Hi, I'd like you to start on a new guitar for us: a metal-bodied, single-cone resonator guitar with six strings and a round neck, purely acoustic. It's for blues and slide players who have to be heard in a room without an amp. Our dealers say there's a gap between the cheap imports and the hand-built ones. Plan on 1,500 a year, at a factory cost of no more than €600 each.

Players fit their own spares, so it has to take ordinary ball-end steel sets, 0.013 to 0.056 inch with 4 mm balls. Those pull about 830 N all together at pitch. It also has to take any standard 9.5 inch (241.3 mm) cone. I want at least 12 frets clear of the body, strings 1.7 to 2.5 mm above the 12th fret, and the octave there true within 5 cents. Whatever moves with the strings must stay 1.5 mm away from anything fixed, or it will buzz. People lean the picking hand hard at the bridge, say 100 N, and that mustn't choke the sound. A repairer must be able to take the neck off and reset its angle without harming the finish. That finish should be mirror bright and stand up to sweaty hands. Keep it under 5 kg, because it gets played on a strap as well as sitting. It has to go in our case, which is 1,150 x 400 x 120 mm inside.

We have a general metal and wood shop that cuts, forms, machines, joins and finishes. The usual foundries, moulders, platers and music-trade wholesalers are all within reach.

**Design reasoning**

## What the strings do to the guitar

The set pulls 830 N at pitch. The strings bend about 5.5° over the saddle, so they press on the cone with 830 × sin 5.5° = 80 N. For the hand I take 100 N. The same 830 N pulls the tail and the head toward each other, across a thin body with a hole for a 241 mm cone in its face.

## Scale, cone and case set the plan

The scale is 648 mm, with the saddle's front edge 2 mm further back because fretting stretches a string. The saddle stands on the cone's axis. The body runs from 293 mm ahead of that axis to 172 mm behind it, and is 362 mm wide. It is 80 mm deep at the edge, 84 mm over the arched back, and the hand rest stands 24 mm above the face: 108 mm in all. A body 100 mm deep would come to 128 mm and miss the case.

| Choice | Taken | Alternative | Why it loses |
|---|---|---|---|
| Joint | Body edge at fret 14 | At fret 12 | Leaves only 11 frets clear, and the body grows 35 mm and about 0.15 kg |
| Shell metal | Brass, 0.8 mm | Brass, 1.0 mm | 0.34 m² × 0.2 mm adds 0.58 kg and uses up the 5 kg |
| | | Steel, 0.8 mm | Saves 0.2 kg, but rusts where sweat gets under scratched plating |
| Shell build | Top, side and back soldered | Back and side drawn as one bowl | A waisted draw 80 mm deep needs costly tools at 1,500 a year |
| Thrust | Wooden stick through the body | Neck block alone | The top must carry the pull past the cone |
| Bridge | Wooden disc on the cone | Cast spider | A casting and its screw in every guitar, against a disc routed from board |

On the thrust: beside the opening the top is a strip about 52 mm wide. Taken alone as a pinned strut 245 mm long, it buckles near 40 N, and its share is 415 N. The side and the well stiffen it, but I don't want to rely on that.

## A seat the cone can move on

A spun well hangs under the top. Its bore is 245.2 mm and its shelf lies 25 mm below the face. The cone has 1.95 mm of room all round, 1.15 mm of it on the flat before the corner radius. Only the strings hold the cone down, so it can be shifted to trim the tuning: 1.15 mm moves the twelfth-fret octave by 3 cents.

Two screws hold the shelf to the stick, 111.5 mm from the axis. Their heads stay about 3.1 mm from the cone's bellows ring when it is centred and 2 mm when it is fully shifted. At 112.5 mm the shifted ring would come within about 1 mm.

The cone is 0.25 mm aluminium with a bellows ring near its rim and 16 shallow ribs. I estimate that it sinks 0.9 mm at pitch, and the saddle is that much taller. The saddle lifts out and can be sanded.

## Keeping the hand off the cone

A 1 mm domed coverplate, pierced with small holes, lies over the cone. A 1.5 mm strap arches over the saddle and is soldered to the plate. As a plain beam on an 84 mm span it sees 100 × 84 / 4 = 2,100 N·mm. Over 36 × 1.5² / 6 = 13.5 mm³ that is 156 MPa at mid-span. Annealed C260 can yield below that, half-hard near 350 MPa, so the strap needs half-hard sheet and a solder that melts too low to soften it; the temper is still to be specified. The strings pass 3.9 mm below it.

The plate's opening is 64 mm across where the 58 mm biscuit stands. That is 3 mm of room all round, and 3 − 1.15 = 1.85 mm with the cone fully shifted. An opening of 62 mm would leave 0.85 mm.

## A neck that comes off

The neck's glue face lies in the plane of the top. The angle comes from the fingerboard, which thickens from 5.5 to 8.5 mm.

The strings pass 11.4 mm above the face at the heel, and the heel bears on the body's edge about 4 mm below the face. That leaves 830 × 15.4 = 13 N·m for the 25 mm square maple stick, or 5 MPa at the heel. If the stick had to carry the whole pull alone, it would see 830 × 54 = 45 N·m. At its countersunk holes (19 × 25² / 6 = 1,979 mm³) that is 23 MPa, with about 2 MPa of thrust on top. Maple breaks near 100 MPa.

Screws, not glue, hold the neck in the body. Three shims above the stick set its angle, and a fourth packs its end against the tail block. Two posts prop the stick from the back.

## Anchoring the strings

A pressed tailpiece hooks over the tail's edge, so the pull itself seats it. The strap button's screw keeps it there. Each ball drops through a 5.3 mm keyhole and pulls against the inside of a hollow ridge. The tailpiece tilts up 2.85° on 2 mm of felt, and the balls clear the coverplate by 1.6 mm. At 2.5° they would sit 83 × (sin 2.85° − sin 2.5°) = 0.5 mm lower and have 1.1 mm.

At the head the tuners' posts stand 22, 20 and 18 mm from the middle, the widest pair nearest the nut, so each string passes inside the posts before its own. The A string runs 7.9 mm from the axis of the low E string's post. Less its own 0.6 mm, that leaves 3.6 mm to the turns, which reach 3.7 mm, and 1.5 mm to the bushing's nut, which reaches 5.8 mm. Posts that spread from 18 to 21 mm would leave 0.5 mm or less to the turns.

The rod cover's screws are countersunk, and the strings pass 2.2 mm above it. Raised heads would come within about 1 mm of them.

## Pieces and how they are made

At this volume I pay for press tools only where a shape needs them. Flat blanks come off the laser.

| Pieces | Material | Process | What it asks of the shape |
|---|---|---|---|
| Top, back | Brass C260, chrome | Laser, press, joggle; top also pierced | 3 mm edge radius, stepped lip |
| Side | Brass C260, chrome | Laser, roll, butt weld | Tangent arcs |
| Sound well | Brass C260, chrome | Spin, drill | Round, leaves the mandrel |
| Coverplate, tailpiece | Brass C260, chrome | Laser, press, pierce | Shallow forms, sloping walls |
| Hand rest | Brass C260, chrome | Laser, roll, brake | One thickness |
| Badge | Brass C260, chrome | Laser | Flat |
| Strap button | Brass C360, chrome | Turn | Free-cutting bar |
| Cone | Aluminium 3003-H14 | Spin, emboss | Gentle radii, centre hole |
| Biscuit, saddle, pads | Maple | Rout | Cutter-sized corners |
| Stick, blocks | Maple | Saw, drill | Straight faces |
| Posts | Maple | Turn | Dowel size |
| Shims, head veneer | Maple | Cut from sheet | Flat |
| Neck | Mahogany | Rout, drill, chisel, lacquer | Grain along it |
| Fingerboard | Rosewood | Rout, saw slots | Slots right across |
| Nut | Acrylic | Mould | Draft, cored underside |
| Rod cover | ABS | Cut from sheet, countersink | Flat |
| Felt | Felt | Die cut | Flat |

Bought in: 15:1 sealed tuners for 10 mm holes, a two-way truss rod, fret wire, dots, strings and screws.

## Order of assembly

1. Solder the well and side to the top, then the back to the side. The opening and the well share one bore, so one plug centres both. Drill the cover's screw pilots, then finish and plate.
2. Epoxy in the tail block and clamp block.
3. Build the neck with rod, stick, fingerboard, frets, nut and tuners.
4. Slide the neck in, add the shims, and drive the five fingerboard screws and two shelf screws. Wedge in the posts and screw them.
5. Lay in the cone with its biscuit and saddle. Fit the coverplate, tailpiece and strap button.
6. String it and set it up. Glue the last five dots over the fingerboard screws.

## Check against the brief

| Target | Verdict |
|---|---|
| 1,500 a year | Processes chosen for it |
| €600 | Not costed; prices for pieces, plating, hardware and labour must be added up before release. Laser blanks, the soldered shell, the routed bridge and bought hardware serve it |
| Standard strings | Met: 5.3 mm keyholes for 4 mm balls |
| 830 N pull | To be tested: sums cover the stick, not the mahogany heel round it, the tailpiece, or the side and its solder seams |
| 241.3 mm cone | Met, 1.95 mm radial room |
| 12 frets clear | Met: 13 clear, the 14th at the body's edge |
| 1.7 to 2.5 mm at fret 12 | To be tested: 1.96 to 2.26 mm if the cone sinks 0.9 mm; up to 2.71 mm if it doesn't, and the saddle is sanded |
| Octave within 5 cents | To be tested; 3 cents of trim each way |
| 1.5 mm clearance | Met, except that the string balls are still open: with the cone fully shifted, the biscuit has 1.85 mm (3 mm centred) and the cone's bellows ring about 2 mm to the shelf screws' heads (3.1 mm centred); the string balls clear the coverplate by 1.6 mm as drawn, but that hangs on the felt's squeeze, so it must be measured at pitch and the felt thickened if it falls short; behind the nut, the strings pass at least 3.6 mm from their neighbours' turns, 1.5 mm from their neighbours' bushings and 2.2 mm from the rod cover |
| 100 N hand | To be worked out and tested: strap and coverplate together may sink 3.9 − 1.5 = 2.4 mm toward the strings; if they sink further, the plate or strap must be thicker |
| Neck reset | Met: with the cover and cone out, drill out five dots, undo nine screws, knock out two posts |
| Bright, sweat-proof finish | To be tested |
| Under 5 kg | Met, 4.43 kg |
| Strap | Met: button at the tail, other end tied at the head |
| Case | Met: about 1,005 x 362 x 108 mm |

The movement that trims the tuning takes up to 1.15 mm from the gaps at the biscuit and the shelf screws. I keep the movement and make room for it.

The dots are lost at each neck reset, which keeps the screws out of sight.

design.py (build123d, millimetres) builds the pieces and their assembly, and ends with product, the parts list, where each made piece names the folder of its shop programs. Its other words: bodies: what moves as one, the first standing still; joins: how the copies of a body hold; joints: a tree, each at 0 in the pose drawn; holds_by: the pair that keeps a setting, or hand, or load; flexible: thin and springy; couples: gears, screws, belts and cables; order: each copy with the way it comes from, and how far; show: about six seconds of the product at work; stands: false if it is held, hung or bolted down; bends: pressed aside as the other moves; in_place: wound, tied or threaded where it sits; yearly: how many are made in a year; spec: the ratings, loads, sizes and flows of such a product. Part 1 of 2:

FILE: design.py
"""Metal-bodied single-cone resonator guitar.

Body pieces have their origin on the cone's axis in the top's face, neck pieces at the nut:
x runs to the treble side, y toward the head, z out of the top.
"""
from math import asin, copysign, cos, degrees, pi, radians, sin, sqrt, tan

from build123d import *


LEAN, STANCE = 10, 187.2

# Body. An outline is a list of corners (x, y, radius).
SHEET = 0.8
NECK_END, TAIL_END, DEPTH = 293, -172, 80
BOUTS = [(58, NECK_END, 140), (151, 269, 70), (105, 125, 60), (183, 27, 245), (179, -144, 100), (61, TAIL_END, 330)]
EDGE_R = 3
LIP, SOLDER_GAP, SEAM = 9, 0.1, 0.2  # the lips lie inside the side, whose ends are butt welded at the tail
SIDE_EDGE, JOGGLE = 5, SHEET + SOLDER_GAP  # each lip steps in, so the side stops on the step and lies flush; solder fills the groove
BACK_ARCH = [(0.95, 0), (0.8, 3), (0.65, 4)]  # share of the outline, rise
ARCH_CENTRE = (0, 20, 0)
SEAT_R, SEAT_SLOPE, SEAT_DEPTH = 132, 3, 1.5  # recess for the coverplate
F_HOLE_AT = (72, 206)  # each f-hole is two like halves about this point
F_SLOT = [(7, 6, 1), (7.5, 36, 45), (2, 54, 12), (-16, 57.5, 0.8), (-16, 55, 0.8), (-4, 50, 9), (-3.5, 24, 80), (-6.5, 2, 1)]
F_EYES = [(-23.5, 53, 9), (13.5, 5.5, 4)]  # x, y, diameter
F_ROLL, F_SINK = 1.6, 0.8  # their edges are rolled in

# Sound well and cone
WELL_R, SHELF_R, SHELF_Z = 122.6, 108, -25  # the top's opening has the well's bore, so one plug centres both for soldering
WELL_T, WELL_BEND = 1.2, 0.8  # the cone shifts 1.15 mm each way on the flat of the shelf
RIM_PILOT = 1.85  # for an ST2.2 screw in 2 mm of brass; drilled through top and flange after soldering
FLANGE_Z = -SEAT_DEPTH - SHEET
WELL = [(SHELF_R, SHELF_Z), (WELL_R, SHELF_Z, WELL_BEND), (WELL_R, FLANGE_Z, WELL_BEND + WELL_T), (SEAT_R, FLANGE_Z)]
SHELF_SCREWS = [(0, 111.5), (0, -111.5)]  # their heads clear the cone's bellows ring wherever it is shifted
CONE_D, CONE_WALL, CONE_H = 241.3, 0.25, 25  # the standard 9.5 inch cone; only the strings press it onto the shelf
SPIRALS, SPIRAL_HALF = 16, [(5, -2.5), (0.5, 0, 1.5)]  # embossed ribs stiffen its flank; their section
SPIRAL = [(35, 0, -0.2), (55, 25, 0.7), (101, 65, -0.2)]  # along a rib: radius, angle, height over the flank
DISH_R, DISH_DEPTH, CONE_HOLE = 20, 3, 2.4  # the biscuit's seat
BISCUIT_D, BISCUIT_H, BISCUIT_SPIGOT, SADDLE_SLOT = 58, 7, 39, 4
CONE = [(CONE_HOLE / 2, CONE_H - DISH_DEPTH), (DISH_R, CONE_H - DISH_DEPTH, 1), (DISH_R + 4, CONE_H, 1), (BISCUIT_D / 2, CONE_H, 4),
        (104, 5, 2), (107, 7.5, 2), (116, 7.5, 2), (118, CONE_WALL, 0.8), (CONE_D / 2, CONE_WALL)]
BISCUIT_Z = SHELF_Z + CONE_H
SADDLE_L, SADDLE_T, SADDLE_PLAY = 64, 3, 0.05  # the strings hold it in its slot; it lifts out, and is sanded to set their height
SADDLE_FALL, SADDLE_BEVEL = 8, 1.5  # its V notches fall toward the tail more steeply than the strings, which so bear on the front edge alone

# Coverplate and hand rest
PLATE_R, DOME_H = 131.5, 5
PLATE_T, REST_T = 1, 1.5  # they take a hand's weight off the cone
RIM_Z = PLATE_T - SEAT_DEPTH
DOME = [(0, DOME_H), (55, DOME_H, 1500), (122, 0.3, 3), (124, RIM_Z, 2), (PLATE_R, RIM_Z)]  # it steps down to a flat rim
BRIDGE_HOLE, SADDLE_ROOM, BRIDGE_BLEND = 64, (78, 32, 4), 12  # one opening, round the biscuit and the saddle
RIM_SCREWS = PolarLocations(127.5, 8, 22.5)
SIEVE_D, SIEVE_R, SIEVE_PITCH, SIEVE_SWEEP, SIEVE_ROWS = 2.8, 95, (4.6, 6.4), 0.8, 7  # each diamond's columns shorten and sweep outward
DIAMONDS = PolarLocations(0, 9, 90)
DIAMOND = [(SIEVE_R + SIEVE_SWEEP * abs(column) + SIEVE_PITCH[1] * (row - (SIEVE_ROWS - abs(column) - 1) / 2), SIEVE_PITCH[0] * column)
           for column in range(2 - SIEVE_ROWS, SIEVE_ROWS - 1) for row in range(SIEVE_ROWS - abs(column))]
REST_W, REST_MID_W, REST_BELLY = 26, 36, 70
REST_HALF = [(39, 20.5, 3), (42, 6, 1.5), (52, 5.7)]  # the upper face: shoulder, foot, toe
REST_ARCH = (0, 26, 220)

# Tailpiece: y from the tail
TAIL_T, TAIL_RISE, HOOK_R, HOOK_L = 2.5, 2.85, 3, 30  # its hook lies on the tail
TAIL_HALF = [(14, -5), (12, 30, 200), (12, 58, 22), (33, 72, 6), (33, 94, 8), (26, 108, 6)]
TAIL_NOSE = (0, 112, 120)
RIDGE_H, STEP_H, WALL_R, WALL_SLOPE = 5.5, 0.4, 90.5, 60  # the strings' balls lie in the hollow ridge and pull against its front wall
TAIL_STEPS = [(65, -1), (75, RIDGE_H, 6), (WALL_R - (RIDGE_H - STEP_H) / tan(radians(WALL_SLOPE)), RIDGE_H, 4.5), (WALL_R, STEP_H, 2),
              (97, STEP_H, 6), (101, -0.5)]  # radius from the tail, height
TAIL_RIB = [(4, 10, 5.5), (12, 13, 8.2), (26, 10.5, 8.5), (42, 10, 8.5), (60, 16, 8.5), (78, 27, 8.5)]  # y, half axes of its section
RIB_SINK = 6
KEYHOLE_R, KEYHOLE_D, KEY_SLOT_L, KEY_FLOOR = 80, 5.3, 14, 0.5  # a slot runs from each hole through the wall; its floor carries the string
KEY_SLOTS = [2.4, 2.4, 2, 2, 2, 2]  # their widths take the twist behind each ball
BALL_D, BALL_H = 4, 3  # the standard ball end of a string
BALL_SEAT = WALL_R - TAIL_T / sin(radians(WALL_SLOPE)) - (KEY_FLOOR - STEP_H) / tan(radians(WALL_SLOPE))  # where that floor meets the wall's inside
FELT, FELT_AT = (40, 8, 2), 105  # squeezed against the coverplate
BUTTON_Z, BUTTON_H, BUTTON_SINK = -20, 11, 7.2  # strap button
BUTTON = [(6, BUTTON_H), (6.5, BUTTON_H - 0.5), (6.5, 9), (4, 6), (4, 3.5), (5.5, 2), (5.5, 0)]

# Fingerboard: y from the nut
SCALE, SETBACK, FRETS = 648, 2, 19  # the saddle stands back, as fretting stretches a string
NUT_Y = SCALE + SETBACK + SADDLE_T / 2
BOARD_L, NUT_W, END_W, BOARD_R = 443, 45, 57, 400
BOARD_T, END_T = 5.5, 8.5  # it thickens toward the bridge, which gives the neck its angle
FRET_W, FRET_H = 2.2, 1.1
TANG_W, BARBS_W, TANG_H = 0.6, 0.9, 1.5  # standard fret wire; its barbs bite into the slot's walls and are not drawn
SLOT_W, SLOT_DEPTH = 0.58, 1.8  # the standard 0.023 inch fret saw; the floor follows the board's radius
DOT_D, DOT_T, DOT_APART, BOARD_SINK = 6.5, 1.5, 19, 6
NUT_T, NUT_R, NUT_FALL, NUT_DRAFT, NOTCH_DEPTH = 6, 4, 9, 0.5, 0.7  # moulded with its slots
GAUGES = [1.42, 1.14, 0.89, 0.66, 0.43, 0.33]  # bass to treble
STRING_PULL, BREAK_ANGLE = 830, 5.5  # newtons, all six at pitch; their bend over the saddle
CONE_LOAD, HAND_LOAD = round(STRING_PULL * sin(radians(BREAK_ANGLE))), 100
NUT_CORE = (39, 2, 3.5)  # a hollow in its underside keeps the walls even
NUT_SLOTS = [1.5, 1.2, 0.95, 0.75, 0.5, 0.4]  # each 0.05 to 0.1 over its string
NUT_PITCH, SADDLE_PITCH, NUT_ACTION = 7.2, 10.8, 0.3  # string spacing; height over the frets at the nut
ACTION, ACTION_STEP = 2.15, 0.06  # mean height over fret 12 at pitch; each string lies that much lower than its bass neighbour
CONE_SINK = 0.9  # the cone is drawn unloaded, and gives so much at pitch

# Neck
HEEL_Y, HEEL_H = NECK_END - NUT_Y, 76
CARVE = [(HEEL_Y - 4, 28, 100), (-343, 27.8, 94), (-329, 27.6, 83), (-321, 27.4, 68), (-315, 27.3, 53), (-307, 27.2, 39), (-295, 27, 28.5), (-281, 26.8, 22.5),
         (-262, 26.5, 19.5), (-234, 26.2, 18.3), (-195, 25.6, 17.8), (-145, 24.9, 17.2), (-100, 24.3, 16.7), (-64, 23.8, 16.3), (-38, 23.4, 16),
         (-18, 23.2, 16), (-3, 23.4, 16.3), (9, 26, 17.1), (19, 32, 17.5), (28, 40, 17.6), (37, 49, 20), (46, 58, 27)]  # y, half width, depth
HEAD_ANGLE, HEAD_T, VENEER_T, HEAD_BLEND = 13, 12, 2, 31
HEAD_HALF = [(NUT_W / 2, 0), (24, 14, 40), (30.5, 33, 4), (35, 157, 2), (22, 162, 60), (8, 163.5, 12)]  # y along the head
HEAD_PEAK = (0, 167, 8)
POSTS = [(22 - 2 * i, 46 + 41 * i) for i in range(3)]  # they close in toward the tip, so each string passes clear inside those before its own
BADGE, BADGE_AT = (52, 21), 148
COVER_T, COVER_HALF, COVER_PEAK = 1.5, [(13, 1, 2), (12, 10, 6), (9, 16, 12), (8.5, 30, 7)], (0, 41, 3)
COVER_SCREWS, COVER_SINK = [(-8.5, 5.5), (8.5, 5.5), (0, 34)], 5  # flush heads stay clear of the strings
ROD_L, ROD_W, ROD_H, ROD_Y, BARREL_L, BARREL_D = 340, 6, 9, 4, 14, 7  # standard 6 x 9 two-way truss rod
KEY_ROOM, KEY_SWING = 32, (13, 12, 6.5)  # under the cover the channel runs on and widens (from y, width, depth), so a plain key swings 60 degrees

# Frame inside the body
STICK, TENON_L, MORTISE_L, GLUE_GAP = 25, 34, 34.5, 0.1  # the stick goes into the heel at its full section, and is glued on all four cheeks
SHIM, SHIM_T = (25, 16), 1.5  # shims of 0.5 to 2.5 are chosen for each body: three on the stick set the neck's angle, one packs its end
WINDOW = (STICK + 2, STICK + 4)
STICK_Z = SHELF_Z - WELL_T - SHIM_T - STICK / 2
CLAMP, BLOCK = (64, 80, WELL_T - SHELF_Z - SHEET), (40, 25, 52)  # they back the top's two edges that take the strings' pull
BEVEL = 2  # a rebate and a bevel give room for the top's lip and its bend
CLAMP_Y = NECK_END - SHEET
STICK_START = TAIL_END + SHEET + BLOCK[1] + SHIM_T
STICK_L = NECK_END + TENON_L - STICK_START
PAD_D, PAD_T, PAD_SEAT, POST_D, POST_LEAD, POST_Y = 40, 6, 3, 16, 1.5, 80
FLOOR_Z = -DEPTH - BACK_ARCH[-1][1] + SHEET
POST_L = STICK_Z - STICK / 2 - (FLOOR_Z + PAD_T - PAD_SEAT)  # chosen for each body to spring the back out 0.5, as it is drawn; wedged in dry, then screwed

# Sealed tuning machine for the standard 10 mm hole
TUNER_HOLE, TUNER_POST, TUNER_EYE, TUNER_WORM, TUNER_DEEP, TUNER_LONG, TUNER_RATIO = 10, 25, 20.5, 7.5, 10.5, 35, 15
WAIST_D, EYE_D = 4.6, 1.8  # the post's waist and the string's hole in it
TUNER_SCREW, TUNER_LUG, TUNER_MODULE = (-8.5, 6.5), 2.5, 0.6
PILOT = {2.2: 1.6, 2.5: 1.8, 2.9: 2.1, 3: 2.1, 3.5: 2.5}  # for screws that cut their own thread
CLEAR = {2.2: 2.4, 2.5: 2.7, 3: 3.2, 3.5: 4}
FLOAT_D = 4  # holes for the neck's screws, wide enough for the scatter of a soldered body
STICK_PILOT, CLAMP_PILOT, TUNER_PILOT, COVER_PILOT = 17, 20, 8, 7  # their depths

UP = (Align.CENTER, Align.CENTER, Align.MIN)
DOWN = (Align.CENTER, Align.CENTER, Align.MAX)


def fret(n):
    return -SCALE * (1 - 2 ** (-n / 12))


def board_width(y):
    return NUT_W - (END_W - NUT_W) * y / BOARD_L


def crown(x, y):
    """Height of the fingerboard's face."""
    return BOARD_T - (END_T - BOARD_T) * y / BOARD_L - BOARD_R + sqrt(BOARD_R**2 - x**2)


def saddle_seat(x):
    """Height of a string's underside at the saddle's front edge."""
    action = ACTION - ACTION_STEP * x / SADDLE_PITCH
    return crown(x, -SCALE) + FRET_H + 2 * action - NUT_ACTION + CONE_SINK


def between(n):
    return (fret(n - 1) + fret(n)) / 2


BLOCK_SCREWS = [(x, between(n)) for n in (15, 19) for x in (-DOT_APART, DOT_APART)]
STICK_SCREW = (0, between(17))
BOARD_SCREWS = [*BLOCK_SCREWS, STICK_SCREW]
STICK_SEATS = [y for _, y in SHELF_SCREWS] + [NUT_Y + STICK_SCREW[1]]  # where the stick is screwed up against a shim
DOTS = [(0, between(n)) for n in (5, 7, 9, 12)] + BOARD_SCREWS
STRINGS = [i - 2.5 for i in range(6)]  # in pitches from the middle
NUT_SEATS = [(k * NUT_PITCH, crown(k * NUT_PITCH, 0) + FRET_H + NUT_ACTION) for k in STRINGS]
NUT_H = BOARD_T + FRET_H + NUT_ACTION + NOTCH_DEPTH
SADDLE_SEATS = [(k * SADDLE_PITCH, saddle_seat(k * SADDLE_PITCH)) for k in STRINGS]
SADDLE_Z = BISCUIT_Z + BISCUIT_H - SADDLE_SLOT
SADDLE_VEES = [(x, z - SADDLE_Z - (sqrt(2) - 1) * d / 2) for (x, z), d in zip(SADDLE_SEATS, GAUGES)]  # roots of its 90 degree notches
KEYHOLES = [(k * SADDLE_PITCH, sqrt(KEYHOLE_R**2 - (k * SADDLE_PITCH) ** 2)) for k in STRINGS]
HEAD = Pos(0, NUT_T) * Rot(-HEAD_ANGLE, 0, 0)  # the head's face, under the veneer
TAIL = Pos(0, 0, TAIL_T) * Rot(TAIL_RISE, 0, 0)  # the tailpiece's upper face
TUNERS = {side: [HEAD * Pos(side * x, y, -HEAD_T) * Rot(0, 0, 90 - 90 * side) for x, y in POSTS] for side in (-1, 1)}
MACHINES = TUNERS[-1] + TUNERS[1][::-1]  # in the order of the strings


def both_sides(half, *middle):
    return [*half, *middle, *[(-x, *rest) for x, *rest in reversed(half)]]


def line_through(corners, close=False):
    radii = [c[2] if len(c) > 2 else 0 for c in corners]
    with BuildLine() as line:
        FilletPolyline([c[:2] for c in corners], radius=radii if close else radii[1:-1], close=close)
    return line.wire()


def outline(corners):
    face = Face(line_through(corners, close=True))
    return face if face.normal_at().Z > 0 else -face


def grown(face, amount):
    return Face(face.outer_wire().offset_2d(amount))


def strip(corners, thickness):
    """The section of a sheet whose upper face runs through the corners."""
    return Face(line_through(corners).offset_2d(thickness, side=Side.RIGHT))


def spun(corners, thickness):
    with BuildPart() as shell:
        with BuildSketch(Plane.XZ):
            add(strip(corners, thickness))
        revolve(axis=Axis.Z)
    return shell.part


def body_outline(inset=0):
    face = outline(both_sides(BOUTS))
    return grown(face, -inset) if inset else face


def f_holes():
    def half(side):
        return [outline([(side * x, y, r) for x, y, r in F_SLOT]), *[Pos(side * x, y) * Face(Wire.make_circle(d / 2)) for x, y, d in F_EYES]]
    return [Pos(side * F_HOLE_AT[0], F_HOLE_AT[1]) * Rot(0, 0, turn) * face for side in (-1, 1) for turn in (0, 180) for face in half(side)]


def pan(under, lip, joggle):
    """What lies below the outer face (under = 0) or the inner face (under = SHEET) of a top or back."""
    shoulder, neck = SIDE_EDGE - 2 * SHEET, SIDE_EDGE + 2 * SOLDER_GAP  # the step slopes 1 in 2
    with BuildPart() as form:
        with BuildSketch(Plane.XY.offset(-under)):
            add(body_outline(under))
        extrude(amount=under - (shoulder if joggle else lip))
        fillet(form.faces().sort_by(Axis.Z)[-1].edges(), EDGE_R - under)
        if joggle:
            add(Solid.make_loft([Pos(0, 0, -z) * body_outline(under + inset).outer_wire() for inset, z in ((0, shoulder), (joggle, neck), (joggle, lip))], ruled=True))
    return form.part


def top_form(under, lip=LIP, joggle=0):
    rolls = [Solid.make_loft([Pos(0, 0, -under - F_SINK) * face.outer_wire(), Pos(0, 0, -under) * grown(face, F_ROLL).outer_wire()]) for face in f_holes()]
    with BuildPart() as form:
        add(pan(under, lip, joggle))
        with Locations((0, 0, -under)):
            Cone(SEAT_R + under / 4, SEAT_R + SEAT_SLOPE + under / 4, SEAT_DEPTH, align=DOWN, mode=Mode.SUBTRACT)
        add(rolls, mode=Mode.SUBTRACT)
    return form.part


def make_top(joggle=JOGGLE):
    with BuildPart() as top:
        add(top_form(0, LIP, joggle))
        add(top_form(SHEET, LIP, joggle), mode=Mode.SUBTRACT)
        with BuildSketch():
            add(f_holes())
            Circle(WELL_R)
            with RIM_SCREWS:
                Circle(RIM_PILOT / 2)
            with Locations([(x, NUT_Y + y) for x, y in BOARD_SCREWS]):
                Circle(FLOAT_D / 2)
        extrude(amount=LIP, both=True, mode=Mode.SUBTRACT)
    return top.part


def back_form(under, lip=LIP, joggle=0):
    with BuildPart() as form:
        add(pan(under, lip, joggle))
        add(Solid.make_loft([Pos(0, 0, rise - under) * body_outline().outer_wire().scale(share, ARCH_CENTRE) for share, rise in BACK_ARCH]))
    return form.part


def make_back(joggle=JOGGLE):
    with BuildPart() as back:
        add(back_form(0, LIP, joggle))
        add(back_form(SHEET, LIP, joggle), mode=Mode.SUBTRACT)
    return back.part


def make_side():
    with BuildPart() as side:
        with BuildSketch(Plane.XY.offset(-SIDE_EDGE)):
            add(body_outline())
            add(body_outline(SHEET), mode=Mode.SUBTRACT)
            with Locations((0, TAIL_END)):
                Rectangle(SEAM, 10, mode=Mode.SUBTRACT)
        extrude(amount=2 * SIDE_EDGE - DEPTH)
        with Locations((0, NECK_END, STICK_Z)):
            Box(WINDOW[0], 10, WINDOW[1], mode=Mode.SUBTRACT)  # window for the neck stick
        with Locations(Location((0, TAIL_END, BUTTON_Z), (90, 0, 0))):
            Cylinder(CLEAR[3.5] / 2, 10, mode=Mode.SUBTRACT)
    return side.part


def make_sound_well():
    with BuildPart() as well:
        add(spun(WELL, WELL_T))
        with RIM_SCREWS:
            Hole(RIM_PILOT / 2)
        with Locations(SHELF_SCREWS):
            Hole(FLOAT_D / 2)
    return well.part


def make_cone(corners=CONE):
    (peak_r, peak_z, _), (foot_r, foot_z, _) = CONE[3:5]
    slope = (peak_z - foot_z) / (foot_r - peak_r)
    with BuildPart() as ridge:
        with BuildLine():
            arc = ThreePointArc([(Rot(0, 0, turn) * Pos(r, 0, peak_z - slope * (r - peak_r) + high)).position for r, turn, high in SPIRAL])
        with BuildSketch(Plane(arc @ 0, x_dir=arc.normal().cross(arc % 0), z_dir=arc % 0)):
            add(outline(both_sides(SPIRAL_HALF)))
        sweep()
    with BuildPart() as rib:
        add(ridge.part)
        with Locations((0, 0, peak_z - CONE_WALL / 2)):
            Cone(peak_r + CONE_H / slope, peak_r, CONE_H, align=DOWN, mode=Mode.SUBTRACT)
    with BuildPart() as cone:
        add(spun(corners, CONE_WALL))
        with PolarLocations(0, SPIRALS, 10):
            add(rib.part)
            add(Pos(0, 0, -CONE_WALL) * ridge.part, mode=Mode.SUBTRACT)
    return cone.part


def make_biscuit():
    with BuildPart() as biscuit:
        Cylinder(BISCUIT_D / 2, BISCUIT_H, align=UP)
        Cylinder(BISCUIT_SPIGOT / 2, DISH_DEPTH, align=DOWN)  # sits in the cone's dish
        with Locations((0, 0, BISCUIT_H)):
            Box(BISCUIT_D + 2, SADDLE_T + SADDLE_PLAY, SADDLE_SLOT, align=DOWN, mode=Mode.SUBTRACT)
        Hole(PILOT[2.2] / 2)
    return biscuit.part


def saddle_section():
    half = SADDLE_L / 2
    with BuildSketch() as blade:
        with BuildLine():
            arc = ThreePointArc([(x, saddle_seat(x) + NOTCH_DEPTH - SADDLE_Z) for x in (half, 0, -half)])
            Polyline(arc @ 1, (-half, 0), (half, 0), arc @ 0)
        make_face()
    return blade.face()


def make_saddle():
    with BuildPart() as saddle:
        with BuildSketch(Plane.XZ):
            add(saddle_section())
        extrude(amount=SADDLE_T / 2, both=True)
        chamfer(saddle.edges().filter_by(GeomType.CIRCLE).sort_by(Axis.Y)[0], SADDLE_BEVEL)
        for x, z in SADDLE_VEES:
            with BuildSketch(Pos(x, SADDLE_T / 2, z) * Rot(90 + SADDLE_FALL, 0, 0)):
                Polygon((0, 0), (3, 3), (-3, 3), align=None)
        extrude(amount=SADDLE_T + 1, both=True, mode=Mode.SUBTRACT)
    return saddle.part


def bridge_opening():
    with BuildSketch() as opening:
        Circle(BRIDGE_HOLE / 2)
        RectangleRounded(*SADDLE_ROOM)
        fillet(opening.vertices().sort_by_distance((0, 0, 0))[:4], BRIDGE_BLEND)
    return opening.face()

def make_coverplate():
    with BuildPart() as plate:
        add(spun(DOME, PLATE_T))
        with BuildSketch():
            add(bridge_opening())
        extrude(amount=2 * DOME_H, mode=Mode.SUBTRACT)
        with RIM_SCREWS:
            Hole(CLEAR[2.2] / 2)
        with DIAMONDS, Locations(DIAMOND):
            Hole(SIEVE_D / 2, 2 * DOME_H)
    return plate.part


def rest_section():
    return both_sides(REST_HALF[::-1], REST_ARCH)[::-1]


def rest_plan(length, belly):
    """A strap that swells to the middle over the length of its belly."""
    with BuildSketch() as plan:
        with BuildLine():
            for way in (-1, 1):
                ThreePointArc((-belly / 2, way * REST_W / 2), (0, way * REST_MID_W / 2), (belly / 2, way * REST_W / 2))
                Line((way * belly / 2, -REST_W / 2), (way * belly / 2, REST_W / 2))
        make_face()
        RectangleRounded(length, REST_W, 2)
    return plan.face()

def make_hand_rest():
    with BuildPart() as rest:
        with BuildSketch(Plane.XZ):
            add(strip(rest_section(), REST_T))
        extrude(amount=REST_MID_W, both=True)
        with BuildSketch():
            add(rest_plan(2 * REST_HALF[-1][0] + 0.02, REST_BELLY))
        extrude(amount=REST_ARCH[1], mode=Mode.INTERSECT)
    return rest.part


def sunk(corners, depth):
    """The corners of a line that runs at that depth under the given one."""
    down = [(Vector(b[:2]) - Vector(a[:2])).normalized().cross(Vector(0, 0, 1)) for a, b in zip(corners, corners[1:])]
    for corner, before, after in zip(corners, down[:1] + down, down + down[-1:]):
        point = Vector(corner[:2]) + (before + after) * depth / (1 + before.dot(after))
        yield point.X, point.Y, *[r + copysign(depth, before.cross(after).Z) for r in corner[2:]]


def tail_form(under, hook=HOOK_L):
    """What lies below the tailpiece's upper face (under = 0) or its lower face (under = TAIL_T)."""
    face, length = TAIL_T - under, TAIL_NOSE[1] + 15
    steps = list(sunk(TAIL_STEPS, under))
    with BuildPart() as ridges:
        with BuildSketch(Plane.YZ):
            add(outline([*steps, (steps[-1][0], -5), (steps[0][0], -5)]))
        revolve(axis=Axis.Z)
        for y, wide, high in TAIL_RIB:
            with BuildSketch(Plane.XZ.offset(-y)):
                with Locations((0, -RIB_SINK)):
                    Ellipse(wide - under, high - under)
        loft()
        Box(90, length, 40, align=(Align.CENTER, Align.MIN, Align.CENTER), mode=Mode.INTERSECT)
    slope = tan(radians(TAIL_RISE))
    with BuildPart() as form:
        with BuildSketch(Plane.YZ):
            add(outline([(-face, -hook), (-face, face - face * slope, HOOK_R + face), (length, face + length * slope), (length, -hook)]))
        extrude(amount=45, both=True)
        add(TAIL * ridges.part)
    return form.part


def tail_outline():
    return outline(both_sides(TAIL_HALF, TAIL_NOSE))


def make_tailpiece():
    with BuildPart() as tail:
        add(tail_form(0))
        add(tail_form(TAIL_T), mode=Mode.SUBTRACT)
        with BuildSketch():
            add(tail_outline())
            with Locations(KEYHOLES):
                Circle(KEYHOLE_D / 2, mode=Mode.SUBTRACT)
        extrude(amount=HOOK_L + 1, both=True, mode=Mode.INTERSECT)
        for (x, y), width in zip(KEYHOLES, KEY_SLOTS):
            with Locations(TAIL * Pos(x, y, KEY_FLOOR)):
                Box(width, KEY_SLOT_L, RIDGE_H, align=(Align.CENTER, Align.MIN, Align.MIN), mode=Mode.SUBTRACT)
        with Locations(Location((0, 0, BUTTON_Z), (90, 0, 0))):
            Cylinder(CLEAR[3.5] / 2, 10, mode=Mode.SUBTRACT)
    return tail.part


def make_felt():
    with BuildPart() as felt:
        with BuildSketch():
            RectangleRounded(*FELT[:2], 2)
        extrude(amount=-FELT[2])
    return felt.part


def make_strap_button():
    with BuildPart() as button:
        with BuildSketch(Plane.XZ):
            Polygon((0, BUTTON_H), *BUTTON, (0, 0), align=None)
        revolve(axis=Axis.Z)
        with Locations((0, 0, BUTTON_H)):
            CounterSinkHole(CLEAR[3.5] / 2, BUTTON_SINK / 2, counter_sink_angle=90)
    return button.part


def neck_plan():
    head = [(x, NUT_T + y * cos(radians(HEAD_ANGLE)), *radius) for x, y, *radius in [*HEAD_HALF, HEAD_PEAK]]
    return outline(both_sides([(board_width(HEEL_Y) / 2, HEEL_Y), (NUT_W / 2, 0), *head[:-1]], head[-1]))


def head_face(y, below=0):
    """Height of the head's face, or of a plane that far below it."""
    return -(y - NUT_T) * tan(radians(HEAD_ANGLE)) - below / cos(radians(HEAD_ANGLE))


def neck_carve():
    with BuildPart() as carve:
        for y, wide, deep in CARVE:
            with BuildSketch(Plane.XZ.offset(-y)):
                with BuildLine():
                    arc = EllipticalCenterArc((0, 0), wide, deep, start_angle=175, arc_size=190)
                    Line(arc @ 0, arc @ 1)
                make_face()
        loft()
    return carve.part


def channels():
    """Truss rod channel, the room that traps its barrel, and that for the key: (from y, to y, width, depth)."""
    return [(ROD_Y - ROD_L - 2.6, KEY_ROOM, ROD_W + 0.1, ROD_H), (ROD_Y - BARREL_L - 4, ROD_Y + 2.2, BARREL_D + 1, ROD_H + 1),
            (KEY_SWING[0], KEY_ROOM + 1, *KEY_SWING[1:])]


def tuner_screws():
    return [place * Pos(TUNER_SCREW[0], -side * TUNER_SCREW[1], -TUNER_LUG) * Rot(180, 0, 0) for side in TUNERS for place in TUNERS[side]]


def make_neck():
    end, carved = NUT_T + HEAD_PEAK[1], CARVE[-1][0]
    with BuildPart() as waste:
        with Locations((0, HEEL_Y - 2, 0.5)):
            Box(90, carved - HEEL_Y + 1, HEEL_H + 2, align=(Align.CENTER, Align.MIN, Align.MAX))
        add(neck_carve(), mode=Mode.SUBTRACT)
    with BuildPart() as neck:
        with BuildSketch():
            add(neck_plan())
        extrude(amount=-HEEL_H)
        with BuildSketch(Plane.YZ):
            Polygon((NUT_T, 0), (end, head_face(end)), (end, 0), align=None)
            Polygon((HEAD_BLEND, head_face(HEAD_BLEND, HEAD_T)), (HEAD_BLEND, -HEEL_H), (end, -HEEL_H), (end, head_face(end, HEAD_T)), align=None)
        extrude(amount=50, both=True, mode=Mode.SUBTRACT)
        add(waste.part, mode=Mode.SUBTRACT)
        for start, stop, width, depth in channels():
            with BuildSketch():
                with Locations((0, (start + stop) / 2)):
                    SlotOverall(stop - start, width, rotation=90)
            extrude(amount=-depth, mode=Mode.SUBTRACT)
        with Locations(Location((0, HEEL_Y, STICK_Z), (90, 0, 0))):
            Box(STICK + GLUE_GAP, STICK + GLUE_GAP, MORTISE_L, align=DOWN, mode=Mode.SUBTRACT)  # mortise
            with Locations((0, 0, -MORTISE_L)):
                Cone(0, STICK / 2, 0.3 * STICK, align=DOWN, mode=Mode.SUBTRACT)  # the drill's point takes spare glue
        with Locations(MACHINES):
            Hole(TUNER_HOLE / 2, HEAD_T + 1)
        with Locations(tuner_screws()):
            Hole(PILOT[2.2] / 2, TUNER_LUG + TUNER_PILOT)
        with Locations([HEAD * Pos(at) for at in COVER_SCREWS]):
            Hole(PILOT[2.5] / 2, COVER_PILOT)
    return neck.part


def make_head_veneer():
    with BuildPart() as veneer:
        with BuildSketch():
            add(outline(both_sides(HEAD_HALF, HEAD_PEAK)))
            with Locations(both_sides(POSTS)):
                Circle(TUNER_HOLE / 2, mode=Mode.SUBTRACT)
            with Locations(COVER_SCREWS):
                Circle(CLEAR[2.5] / 2, mode=Mode.SUBTRACT)
            SlotOverall(2 * (KEY_ROOM - NUT_T), BARREL_D + 1, rotation=90, mode=Mode.SUBTRACT)
            with Locations((0, (KEY_SWING[0] + KEY_ROOM + 2) / 2 - NUT_T)):
                SlotOverall(KEY_ROOM + 2 - KEY_SWING[0], KEY_SWING[1], rotation=90, mode=Mode.SUBTRACT)
        extrude(amount=VENEER_T)
    return veneer.part


def make_badge():
    with BuildPart() as badge:
        with BuildSketch():
            Ellipse(BADGE[0] / 2, BADGE[1] / 2)
        extrude(amount=SHEET)
    return badge.part


def make_rod_cover():
    with BuildPart() as cover:
        with BuildSketch():
            add(outline(both_sides(COVER_HALF, COVER_PEAK)))
        extrude(amount=COVER_T)
        with Locations([(x, y, COVER_T) for x, y in COVER_SCREWS]):
            CounterSinkHole(CLEAR[2.5] / 2, COVER_SINK / 2, counter_sink_angle=90)
    return cover.part


def board_plan():
    return outline(both_sides([(NUT_W / 2, 0), (END_W / 2, -BOARD_L, 1.5)]))


def make_fingerboard():
    with BuildPart() as board:
        for y in (0, -BOARD_L):
            with BuildSketch(Plane.XZ.offset(-y)):
                with BuildLine():
                    arc = ThreePointArc((-35, crown(35, y)), (0, crown(0, y)), (35, crown(35, y)))
                    Polyline(arc @ 1, (35, 0), (-35, 0), arc @ 0)
                make_face()
        loft(ruled=True)
        with BuildSketch():
            add(board_plan())
        extrude(amount=END_T + 1, mode=Mode.INTERSECT)
        for n in range(1, FRETS + 1):
            with BuildSketch(Plane.XZ.offset(-fret(n))):
                Rectangle(END_W + 2, 2 * END_T + 2)
                with Locations((0, crown(0, fret(n)) - BOARD_R)):
                    Circle(BOARD_R - SLOT_DEPTH, mode=Mode.SUBTRACT)
        extrude(amount=SLOT_W / 2, both=True, mode=Mode.SUBTRACT)
        with Locations([(x, y, crown(x, y) - DOT_T) for x, y in DOTS]):
            Cylinder(DOT_D / 2, END_T, align=UP, mode=Mode.SUBTRACT)
        with Locations([(x, y, crown(x, y) - DOT_T) for x, y in BOARD_SCREWS]):
            CounterSinkHole(CLEAR[3] / 2, BOARD_SINK / 2, counter_sink_angle=90)
    return board.part


def make_fret(n):
    half = board_width(fret(n)) / 2
    with BuildPart() as wire:
        with BuildSketch(Plane.YZ):
            with BuildLine():
                arc = ThreePointArc((-FRET_W / 2, 0), (0, FRET_H), (FRET_W / 2, 0))
                Line(arc @ 1, arc @ 0)
            make_face()
        revolve(axis=Axis((0, 0, -BOARD_R), (0, 1, 0)))
        with BuildSketch(Plane.XZ):  # the ends are bevelled
            Polygon(both_sides([(half, -4), (half, -0.8), (half - 1.2, 1.3)]), align=None)
        extrude(amount=FRET_W, both=True, mode=Mode.INTERSECT)
        with BuildSketch(Plane.XZ):  # tang
            with Locations((0, -BOARD_R)):
                Circle(BOARD_R + 0.1)
                Circle(BOARD_R - TANG_H, mode=Mode.SUBTRACT)
            Rectangle(2 * half - 0.4, 10, mode=Mode.INTERSECT)
        extrude(amount=TANG_W / 2, both=True)
    return wire.part


def make_nut():
    with BuildPart() as nut:
        with BuildSketch(Plane.YZ):
            add(outline([(0, -1), (NUT_T, -1), (NUT_T, NUT_H, NUT_R), (0, NUT_H)]))
        revolve(axis=Axis((0, 0, NUT_H - BOARD_R), (0, 1, 0)))
        with BuildSketch():
            Rectangle(NUT_W, NUT_T, align=(Align.CENTER, Align.MIN))
        extrude(amount=NUT_H + 1, taper=NUT_DRAFT, mode=Mode.INTERSECT)
        with BuildSketch(Location((0, NUT_T / 2))):
            SlotOverall(*NUT_CORE[:2])
        extrude(amount=NUT_CORE[2], taper=2 * NUT_DRAFT, mode=Mode.SUBTRACT)
        fillet(nut.edges(Select.LAST).group_by(Axis.Z)[-1], NUT_CORE[1] / 3)
        for (x, z), width in zip(NUT_SEATS, NUT_SLOTS):  # the slots fall toward the head
            with BuildSketch(Pos(x, 0, z) * Rot(90 - NUT_FALL, 0, 0)):
                with Locations((0, 2)):
                    SlotOverall(4, width, rotation=90)
            extrude(amount=NUT_T + 1, both=True, mode=Mode.SUBTRACT)
    return nut.part


def make_neck_stick():
    with BuildPart() as stick:
        Box(STICK, STICK_L, STICK, align=(Align.CENTER, Align.MIN, Align.CENTER))
        with Locations([(0, y - STICK_START, STICK / 2) for y in STICK_SEATS]):
            Hole(PILOT[3] / 2, STICK_PILOT)
        with Locations([(0, y - STICK_START, STICK / 2) for y in (POST_Y, -POST_Y)]):
            CounterSinkHole(CLEAR[3] / 2, BOARD_SINK / 2, counter_sink_angle=90)
    return stick.part


def make_shim():
    """Its slot lets it slide in round a screw that is already started."""
    with BuildPart() as shim:
        with BuildSketch():
            Rectangle(*SHIM)
            SlotCenterPoint((-SHIM[0] / 2, 0), (0, 0), CLEAR[3], mode=Mode.SUBTRACT)
        extrude(amount=SHIM_T)
    return shim.part


def corner_block(wide, long, high):
    """Its origin lies where the inner faces of top and side would meet; y runs into the body."""
    with BuildPart() as block:
        with BuildSketch(Plane.YZ):
            Polygon((0, -high), (long, -high), (long, 0), (JOGGLE + BEVEL, 0), (JOGGLE, -BEVEL), (JOGGLE, -LIP), (0, -LIP), align=None)
        extrude(amount=wide / 2, both=True)
    return block.part


def make_clamp_block():
    with BuildPart() as block:
        add(corner_block(*CLAMP))
        with Locations([(x, CLAMP_Y - NUT_Y - y) for x, y in BLOCK_SCREWS]):
            Hole(PILOT[3] / 2, CLAMP_PILOT)
        with Locations((0, CLAMP_Y - NUT_Y - STICK_SCREW[1])):
            Hole(FLOAT_D / 2)
    return block.part


def make_tail_block():
    with BuildPart() as block:
        add(corner_block(*BLOCK))
        with Locations(Location((0, 0, BUTTON_Z + SHEET), (90, 0, 0))):
            Hole(PILOT[3.5] / 2)
    return block.part


def make_pad():
    with BuildPart() as pad:
        Cylinder(PAD_D / 2, PAD_T, align=UP)
        with Locations((0, 0, PAD_T)):
            Hole((POST_D + GLUE_GAP) / 2, PAD_SEAT)
    return pad.part


def make_post():
    with BuildPart() as post:
        Cylinder(POST_D / 2, POST_L, align=UP)
        chamfer(post.faces().sort_by(Axis.Z)[-1].edges(), POST_LEAD)
        Hole(PILOT[3] / 2)
    return post.part


def make_dot():
    with BuildPart() as dot:
        Cylinder((DOT_D - 0.05) / 2, DOT_T, align=DOWN)
    return dot.part


def make_string(i):
    """From its ball through the tailpiece's wall, over saddle and nut, round the post and into its eye."""
    r, side = GAUGES[i] / 2, -1 if i < 3 else 1
    (x, saddle_z), (nut_x, nut_z) = SADDLE_SEATS[i], NUT_SEATS[i]
    mouth = Pos(0, TAIL_END) * TAIL * Rot(0, 0, -degrees(asin(x / BALL_SEAT))) * Pos(0, BALL_SEAT, KEY_FLOOR)
    ball = mouth * Rot(90 - WALL_SLOPE, 0, 0) * Pos(0, -BALL_D / 2, r)
    post, wrap = Pos(0, NUT_Y) * MACHINES[i] * Pos(0, 0, TUNER_EYE), WAIST_D / 2 + r - 0.03  # two or three turns lie tight on the post; a quarter turn is drawn
    fall = tan(radians(NUT_FALL))
    over = [ball, mouth * Pos(0, -r / 2, r), Pos(x, SADDLE_T / 2, saddle_z + r),
            *[Pos(nut_x, NUT_Y + run, nut_z + 1.02 * r - run * fall) for run in (0, NUT_T)]]
    seat = EYE_D / 2 - r - 0.01  # its pull holds the end against the eye's wall
    loop = (wrap - seat) / 2 - 0.05
    around = [post * Pos(u, side * v) for u, v in [(-wrap, wrap), (wrap + 1, wrap), (wrap + 1, seat), (-2, seat)]]
    points = [place.position for place in over + around]
    with BuildPart() as string:
        with BuildLine() as path:
            reached = points[0]
            for before, corner, after, bend in zip(points, points[1:], points[2:], [0.5] * 4 + [wrap, loop, loop]):
                run = Line(reached, corner - (corner - before).normalized() * bend)
                reached = TangentArc(run @ 1, corner + (after - corner).normalized() * bend, tangent=run % 1) @ 1
            Line(reached, points[-1])
        with BuildSketch(Plane(points[0], z_dir=points[1] - points[0])):
            Circle(r)
        sweep()
        with Locations(ball):
            Cylinder(BALL_D / 2, BALL_H)
    return string.part


def make_screw(d, length, countersunk=False):
    """A wood or tapping screw with a cross recess; its shank points down."""
    head = [(d / 2, -d / 2), (d, 0), (0, 0)] if countersunk else [(d / 2, 0), (0.95 * d, 0), (0.95 * d, 0.8 * d, 0.4 * d), (0, 0.8 * d)]
    with BuildPart() as screw:
        with BuildSketch(Plane.XZ):
            add(outline([(0, -length), (0.1 * d, -length), (d / 2, d - length), *head]))
        revolve(axis=Axis.Z)
        with Locations((0, 0, head[-1][1])):
            for turn in (0, 90):
                Box(d, d / 5, d / 3, rotation=(0, 0, turn), align=DOWN, mode=Mode.SUBTRACT)
    return screw.part


def make_tuner_housing(side):
    lug = (TUNER_SCREW[0], -side * TUNER_SCREW[1])
    with BuildPart() as housing:
        with BuildSketch(Plane.XY.offset(-TUNER_DEEP)):
            with Locations((0, side * TUNER_WORM / 2)):
                RectangleRounded(16, TUNER_WORM + 13, 5)
        extrude(amount=TUNER_DEEP)
        fillet(housing.faces().sort_by(Axis.Z)[0].edges(), 2.5)
        with BuildSketch():
            SlotCenterPoint((lug[0] / 2, lug[1] / 2), lug, 6)
        extrude(amount=-TUNER_LUG)
        with Locations(lug):
            Hole(1.2)
        with Locations((*lug, -TUNER_LUG)):
            Cylinder(2.4, TUNER_DEEP, align=DOWN, mode=Mode.SUBTRACT)
        with Locations(Location((8.5, side * TUNER_WORM, -TUNER_DEEP / 2), (0, 90, 0))):
            Cylinder(3.6, 9)  # neck round the worm's shaft
            Cylinder(2.05, 9, mode=Mode.SUBTRACT)
        Cylinder(TUNER_HOLE / 2 - 0.1, 6, align=UP)  # threaded collar, in the head
        Cylinder(4, 7, align=UP, mode=Mode.SUBTRACT)
        Cylinder(3.05, 8, mode=Mode.SUBTRACT)
        with Locations((0, 0, -TUNER_DEEP / 2)):  # rooms for wheel and worm
            Cylinder(5.2, 3.2, mode=Mode.SUBTRACT)
            with Locations((0, side * TUNER_WORM)):
                Cylinder(3.7, 8.2, rotation=(0, 90, 0), mode=Mode.SUBTRACT)
    return housing.part


def make_tuner_bushing():
    face = HEAD_T + VENEER_T
    with BuildPart() as bushing:
        with Locations((0, 0, face)):
            Cylinder(4, face - 1.5, align=DOWN)
            Cylinder(7, 0.8, align=UP)  # washer
        with BuildSketch(Plane.XY.offset(face + 0.8)):
            RegularPolygon(5, 6, major_radius=False)
        extrude(amount=2.7)
        chamfer(bushing.faces().sort_by(Axis.Z)[-1].edges(), 0.4)
        Hole(3.05)
    return bushing.part

def make_tuner_post():
    with BuildPart() as post:
        with BuildSketch(Plane.XZ):
            with BuildLine():
                waist = ThreePointArc((3, TUNER_EYE + 3), (WAIST_D / 2, TUNER_EYE), (3, TUNER_EYE - 3))
                Polyline(waist @ 1, (3, -3.9), (0, -3.9), (0, TUNER_POST), (2.4, TUNER_POST), (3, TUNER_POST - 0.6), waist @ 0)
            make_face()
        revolve(axis=Axis.Z)
        with Locations(Location((0, 0, TUNER_EYE), (0, 90, 0))):
            Hole(EYE_D / 2)
        with BuildSketch(Plane.XY.offset(-TUNER_DEEP / 2)):  # worm wheel
            Circle(3.8)
            with PolarLocations(0, TUNER_RATIO, 90):
                Polygon((3.6, -0.65), (4.95, -0.15), (4.95, 0.15), (3.6, 0.65), align=None)
        extrude(amount=1.5, both=True)
    return post.part


def make_tuner_button():
    with BuildPart() as button:
        with BuildSketch():
            add(outline([(20, -7, 3), (TUNER_LONG - 0.8, -10, 4), (TUNER_LONG - 0.8, 10, 4), (20, 7, 3)]))
        extrude(amount=3.2, both=True)
        fillet(button.edges().filter_by(Plane.XY), 2)
        for start, stop, d in [(3, 21, 4), (17, 22, 6), (31, TUNER_LONG, 4.4)]:  # worm shaft, collar, screw
            with BuildSketch(Plane.YZ.offset(start)):
                Circle(d / 2)
            extrude(amount=stop - start)
        lead = pi * TUNER_MODULE
        crest = Plane.YZ.offset(-2 * lead) * Pos(TUNER_MODULE, 0) * Face(Wire.make_circle(2.95))
        add(Solid.extrude_linear_with_rotation(crest, (-2 * lead, 0, 0), (4 * lead, 0, 0), 4 * 360))  # worm
    return button.part


def make_truss_bar():
    with BuildPart() as bar:
        with BuildSketch(Plane.XZ):
            start = BARREL_L + 0.3
            Polygon((start, 0), (start + 10, 0), (start + 10, 6), (ROD_L - 10, 6), (ROD_L - 10, 0), (ROD_L, 0), (ROD_L, ROD_H), (start, ROD_H), align=None)
        extrude(amount=ROD_W / 2, both=True)
        with Locations(Location((ROD_L / 2, 0, 3), (0, 90, 0))):
            Cylinder(2.53, ROD_L - 4, mode=Mode.SUBTRACT)
    return bar.part

def make_truss_screw():
    with BuildPart() as rod:
        with BuildSketch(Plane.YZ):
            Circle(BARREL_D / 2)
        extrude(amount=BARREL_L)
        with BuildSketch(Plane.YZ):
            Circle(2.5)
        extrude(amount=ROD_L - 3)
        with BuildSketch(Plane.YZ):
            RegularPolygon(2, 6, major_radius=False)  # for a 4 mm key
        extrude(amount=8, mode=Mode.SUBTRACT)
    return rod.part


BODY = Pos(0, 0, STANCE) * Rot(90 - LEAN, 0, 0)
NECK = BODY * Pos(0, NUT_Y)
TAILPIECE = BODY * Pos(0, TAIL_END)
STRAP = TAILPIECE * Pos(0, -TAIL_T, BUTTON_Z) * Rot(90, 0, 0)
TRUSS = NECK * Pos(0, ROD_Y, -ROD_H) * Rot(0, 0, -90)
WORMS = [NECK * place * Pos(0, (-1 if i < 3 else 1) * TUNER_WORM, -TUNER_DEEP / 2) for i, place in enumerate(MACHINES)]


def on_board(x, y, below=0):
    return NECK * Pos(x, y, crown(x, y) - below)


if __name__ == "__main__":
    small_screw, short_screw, board_screw, shelf_screw = make_screw(2.2, 9.5), make_screw(2.2, 6.5), make_screw(3, 25, True), make_screw(2.9, 16)
    pad, post, shim, dot, long_screw = make_pad(), make_post(), make_shim(), make_dot(), make_screw(3, 50, True)
    cover_screw = make_screw(2.5, 10, True)
    bass_housing, treble_housing = make_tuner_housing(-1), make_tuner_housing(1)
    bushing, tuner_post, tuner_button = make_tuner_bushing(), make_tuner_post(), make_tuner_button()
    assembly = Compound(children=[
        BODY * make_top(),  # Top-1
        BODY * make_side(),  # Side-1
        BODY * Pos(0, 0, -DEPTH) * Rot(0, 180, 0) * make_back(),  # Back-1
        BODY * make_sound_well(),  # Sound well-1
        BODY * Pos(0, 0, SHELF_Z) * make_cone(),  # Cone-1
        BODY * Pos(0, 0, BISCUIT_Z) * make_biscuit(),  # Biscuit-1
        BODY * Pos(0, 0, BISCUIT_Z - DISH_DEPTH - CONE_WALL) * Rot(180, 0, 0) * make_screw(2.2, 4.5),  # Biscuit screw-1
        BODY * Pos(0, 0, SADDLE_Z) * make_saddle(),  # Saddle-1
        BODY * make_coverplate(),  # Coverplate-1
        BODY * make_hand_rest(),  # Hand rest-1
        *[BODY * Pos(0, 0, RIM_Z) * place * short_screw for place in RIM_SCREWS],  # Rim screw
        TAILPIECE * make_tailpiece(),  # Tailpiece-1
        TAILPIECE * TAIL * Pos(0, FELT_AT, -TAIL_T) * make_felt(),  # Felt-1
        STRAP * make_strap_button(),  # Strap button-1
        STRAP * Pos(0, 0, BUTTON_H - 0.1) * make_screw(3.5, 35, True),  # Tail screw-1
        BODY * Pos(0, STICK_START, STICK_Z) * make_neck_stick(),  # Neck stick-1
        BODY * Pos(0, CLAMP_Y, -SHEET) * Rot(0, 0, 180) * make_clamp_block(),  # Clamp block-1
        BODY * Pos(0, TAIL_END + SHEET, -SHEET) * make_tail_block(),  # Tail block-1
        *[BODY * Pos(0, y, FLOOR_Z) * pad for y in (POST_Y, -POST_Y)],  # Pad
        *[BODY * Pos(0, y, FLOOR_Z + PAD_T - PAD_SEAT) * post for y in (POST_Y, -POST_Y)],  # Post
        *[BODY * Pos(0, y, STICK_Z + STICK / 2) * long_screw for y in (POST_Y, -POST_Y)],  # Post screw
        *[BODY * Pos(0, y, STICK_Z + STICK / 2) * shim for y in STICK_SEATS],  # Shim
        BODY * Pos(0, STICK_START, STICK_Z) * Rot(90, 0, 0) * shim,  # Shim-4
        *[BODY * Pos(x, y, SHELF_Z) * shelf_screw for x, y in SHELF_SCREWS],  # Shelf screw
        NECK * make_neck(),  # Neck-1
        TRUSS * make_truss_bar(),  # Truss bar-1
        TRUSS * Pos(0, 0, 3) * make_truss_screw(),  # Truss screw-1
        NECK * make_fingerboard(),  # Fingerboard-1
        *[on_board(x, y, DOT_T) * board_screw for x, y in BLOCK_SCREWS],  # Board screw
        on_board(*STICK_SCREW, DOT_T) * long_screw,  # Stick screw-1
        *[on_board(x, y) * dot for x, y in DOTS],  # Dot
        on_board(0, fret(1)) * make_fret(1),  # Fret 1-1
        on_board(0, fret(2)) * make_fret(2),  # Fret 2-1
        on_board(0, fret(3)) * make_fret(3),  # Fret 3-1
        on_board(0, fret(4)) * make_fret(4),  # Fret 4-1
        on_board(0, fret(5)) * make_fret(5),  # Fret 5-1
        on_board(0, fret(6)) * make_fret(6),  # Fret 6-1
        on_board(0, fret(7)) * make_fret(7),  # Fret 7-1
        on_board(0, fret(8)) * make_fret(8),  # Fret 8-1
        on_board(0, fret(9)) * make_fret(9),  # Fret 9-1
        on_board(0, fret(10)) * make_fret(10),  # Fret 10-1
        on_board(0, fret(11)) * make_fret(11),  # Fret 11-1
        on_board(0, fret(12)) * make_fret(12),  # Fret 12-1
        on_board(0, fret(13)) * make_fret(13),  # Fret 13-1
        on_board(0, fret(14)) * make_fret(14),  # Fret 14-1
        on_board(0, fret(15)) * make_fret(15),  # Fret 15-1
        on_board(0, fret(16)) * make_fret(16),  # Fret 16-1
        on_board(0, fret(17)) * make_fret(17),  # Fret 17-1
        on_board(0, fret(18)) * make_fret(18),  # Fret 18-1
        on_board(0, fret(19)) * make_fret(19),  # Fret 19-1
        NECK * make_nut(),  # Nut-1
        NECK * HEAD * make_head_veneer(),  # Head veneer-1
        NECK * HEAD * Pos(0, BADGE_AT, VENEER_T) * make_badge(),  # Badge-1
        NECK * HEAD * Pos(0, 0, VENEER_T) * make_rod_cover(),  # Rod cover-1
        *[NECK * HEAD * Pos(x, y, VENEER_T + COVER_T) * cover_screw for x, y in COVER_SCREWS],  # Cover screw
        *[NECK * place * bass_housing for place in MACHINES[:3]],  # Bass tuner housing
        *[NECK * place * treble_housing for place in MACHINES[3:]],  # Treble tuner housing
        *[NECK * place * bushing for place in MACHINES],  # Tuner bushing
        *[NECK * place * tuner_post for place in MACHINES],  # Tuner post
        *[place * tuner_button for place in WORMS],  # Tuner button
        *[NECK * place * small_screw for place in tuner_screws()],  # Tuner screw
        BODY * make_string(0),  # Low E string-1
        BODY * make_string(1),  # A string-1
        BODY * make_string(2),  # D string-1
        BODY * make_string(3),  # G string-1
        BODY * make_string(4),  # B string-1
        BODY * make_string(5),  # High E string-1
    ])


def at(place, *point):
    return list((place * Pos(*point)).position)


def way(place, *direction):
    return list(Vector(at(place, *direction)) - place.position)


def copies(name, count):
    return [f"{name}-{i + 1}" for i in range(count)]


def put(names, place, *moves):
    """A step of assembly; the moves lead from the pieces' place outward."""
    return {"put": [names] if isinstance(names, str) else names, "path": [way(place, *move) for move in moves]}


def made(name, material, finish):
    return {name: {"folder": name.lower().replace(" ", "_"), "material": material, "finish": finish}}


def screw(kind, d, length, finish="chrome"):
    return {"bought": f"{kind} {d}x{length}", "finish": finish}


def tuner(material, grams, **more):
    return {"bought": "guitar tuning machine 15:1, sealed, post 25, keystone button", "material": material, "finish": "chrome", "grams": grams, **more}


STRING_NAMES = [f"{note} string" for note in ("Low E", "A", "D", "G", "B", "High E")]
FRET_COPIES = [f"Fret {n}-1" for n in range(1, FRETS + 1)]
DOT_COPIES = copies("Dot", len(DOTS))
HOUSINGS = copies("Bass tuner housing", 3) + copies("Treble tuner housing", 3)
TRUSS_NAME = f"two-way truss rod {ROD_L} mm, 6 x 9, hexagon key 4"
COLLAR = [{"male": False, "d": 8, "pitch": 0.75, "from": [0, 0, 6], "to": [0, 0, 0]}]
ANCHOR = (Pos(0, TAIL_END) * TAIL * Pos(0, BALL_SEAT, KEY_FLOOR)).position  # where the strings pull on the tailpiece
FRONT, REAR = (0, 0, 40), (0, 0, -40)

product = {
    "name": "Metal-bodied resonator guitar",
    "yearly": 1500,
    "stands": False,
    "pieces": {
        **made("Top", "brass C260", "chrome"), **made("Side", "brass C260", "chrome"), **made("Back", "brass C260", "chrome"),
        **made("Sound well", "brass C260", "chrome"), **made("Coverplate", "brass C260", "chrome"), **made("Hand rest", "brass C260", "chrome"),
        **made("Tailpiece", "brass C260", "chrome"), **made("Badge", "brass C260", "chrome"), **made("Strap button", "brass C360", "chrome"),
        **made("Cone", "aluminium 3003-H14", "aluminium"), **made("Biscuit", "maple", "black paint"), **made("Saddle", "maple", "maple"),
        **made("Felt", "felt", "black felt"), **made("Neck stick", "maple", "maple"), **made("Clamp block", "maple", "maple"),
        **made("Tail block", "maple", "maple"), **made("Pad", "maple", "maple"), **made("Post", "maple", "maple"), **made("Shim", "maple", "maple"),
        **made("Neck", "mahogany", "mahogany"), **made("Fingerboard", "rosewood", "rosewood"), **made("Nut", "acrylic", "#ece8d8 plastic"),
        **made("Head veneer", "maple", "#101a16 paint"), **made("Rod cover", "ABS", "black plastic"),
        **{f"Fret {n}": {"bought": f"fret wire {FRET_W} x {FRET_H}, tang {TANG_W}, {BARBS_W} over the barbs, radiused, {board_width(fret(n)):.1f} long", "material": "nickel silver", "finish": "nickel", "grams": 1.2} for n in range(1, FRETS + 1)},
        "Dot": {"bought": "pearloid inlay dot 6.5 x 1.5", "material": "acrylic", "finish": "white plastic", "grams": 0.1},
        **{name: {"bought": f"guitar string {d / 25.4:.3f} inch, ball end", "material": "spring steel", "finish": "bronze" if d > 0.5 else "steel", "flexible": True}
           for name, d in zip(STRING_NAMES, GAUGES)},  # the lower four are bronze wound on a steel core, drawn solid
        "Biscuit screw": screw("TAPPING", 2.2, 4.5), "Rim screw": screw("TAPPING", 2.2, 6.5), "Cover screw": screw("WOOD", 2.5, 10),
        "Tuner screw": screw("TAPPING", 2.2, 9.5), "Shelf screw": screw("TAPPING", 2.9, 16, "zinc steel"), "Tail screw": screw("WOOD", 3.5, 35),
        "Board screw": screw("WOOD", 3, 25, "zinc steel"), "Stick screw": screw("WOOD", 3, 50, "zinc steel"), "Post screw": screw("WOOD", 3, 50, "zinc steel"),
        "Bass tuner housing": tuner("zinc alloy", 17, threads=COLLAR), "Treble tuner housing": tuner("zinc alloy", 17, threads=COLLAR),
        "Tuner bushing": tuner("brass", 4, threads=[{"male": True, "d": 8, "pitch": 0.75, "from": [0, 0, 1.5], "to": [0, 0, HEAD_T + VENEER_T]}]),
        "Tuner post": tuner("steel", 6), "Tuner button": tuner("zinc alloy", 9),
        "Truss bar": {"bought": TRUSS_NAME, "material": "steel", "finish": "steel", "grams": 53},
        "Truss screw": {"bought": TRUSS_NAME, "material": "steel", "finish": "black steel", "grams": 52},
    },
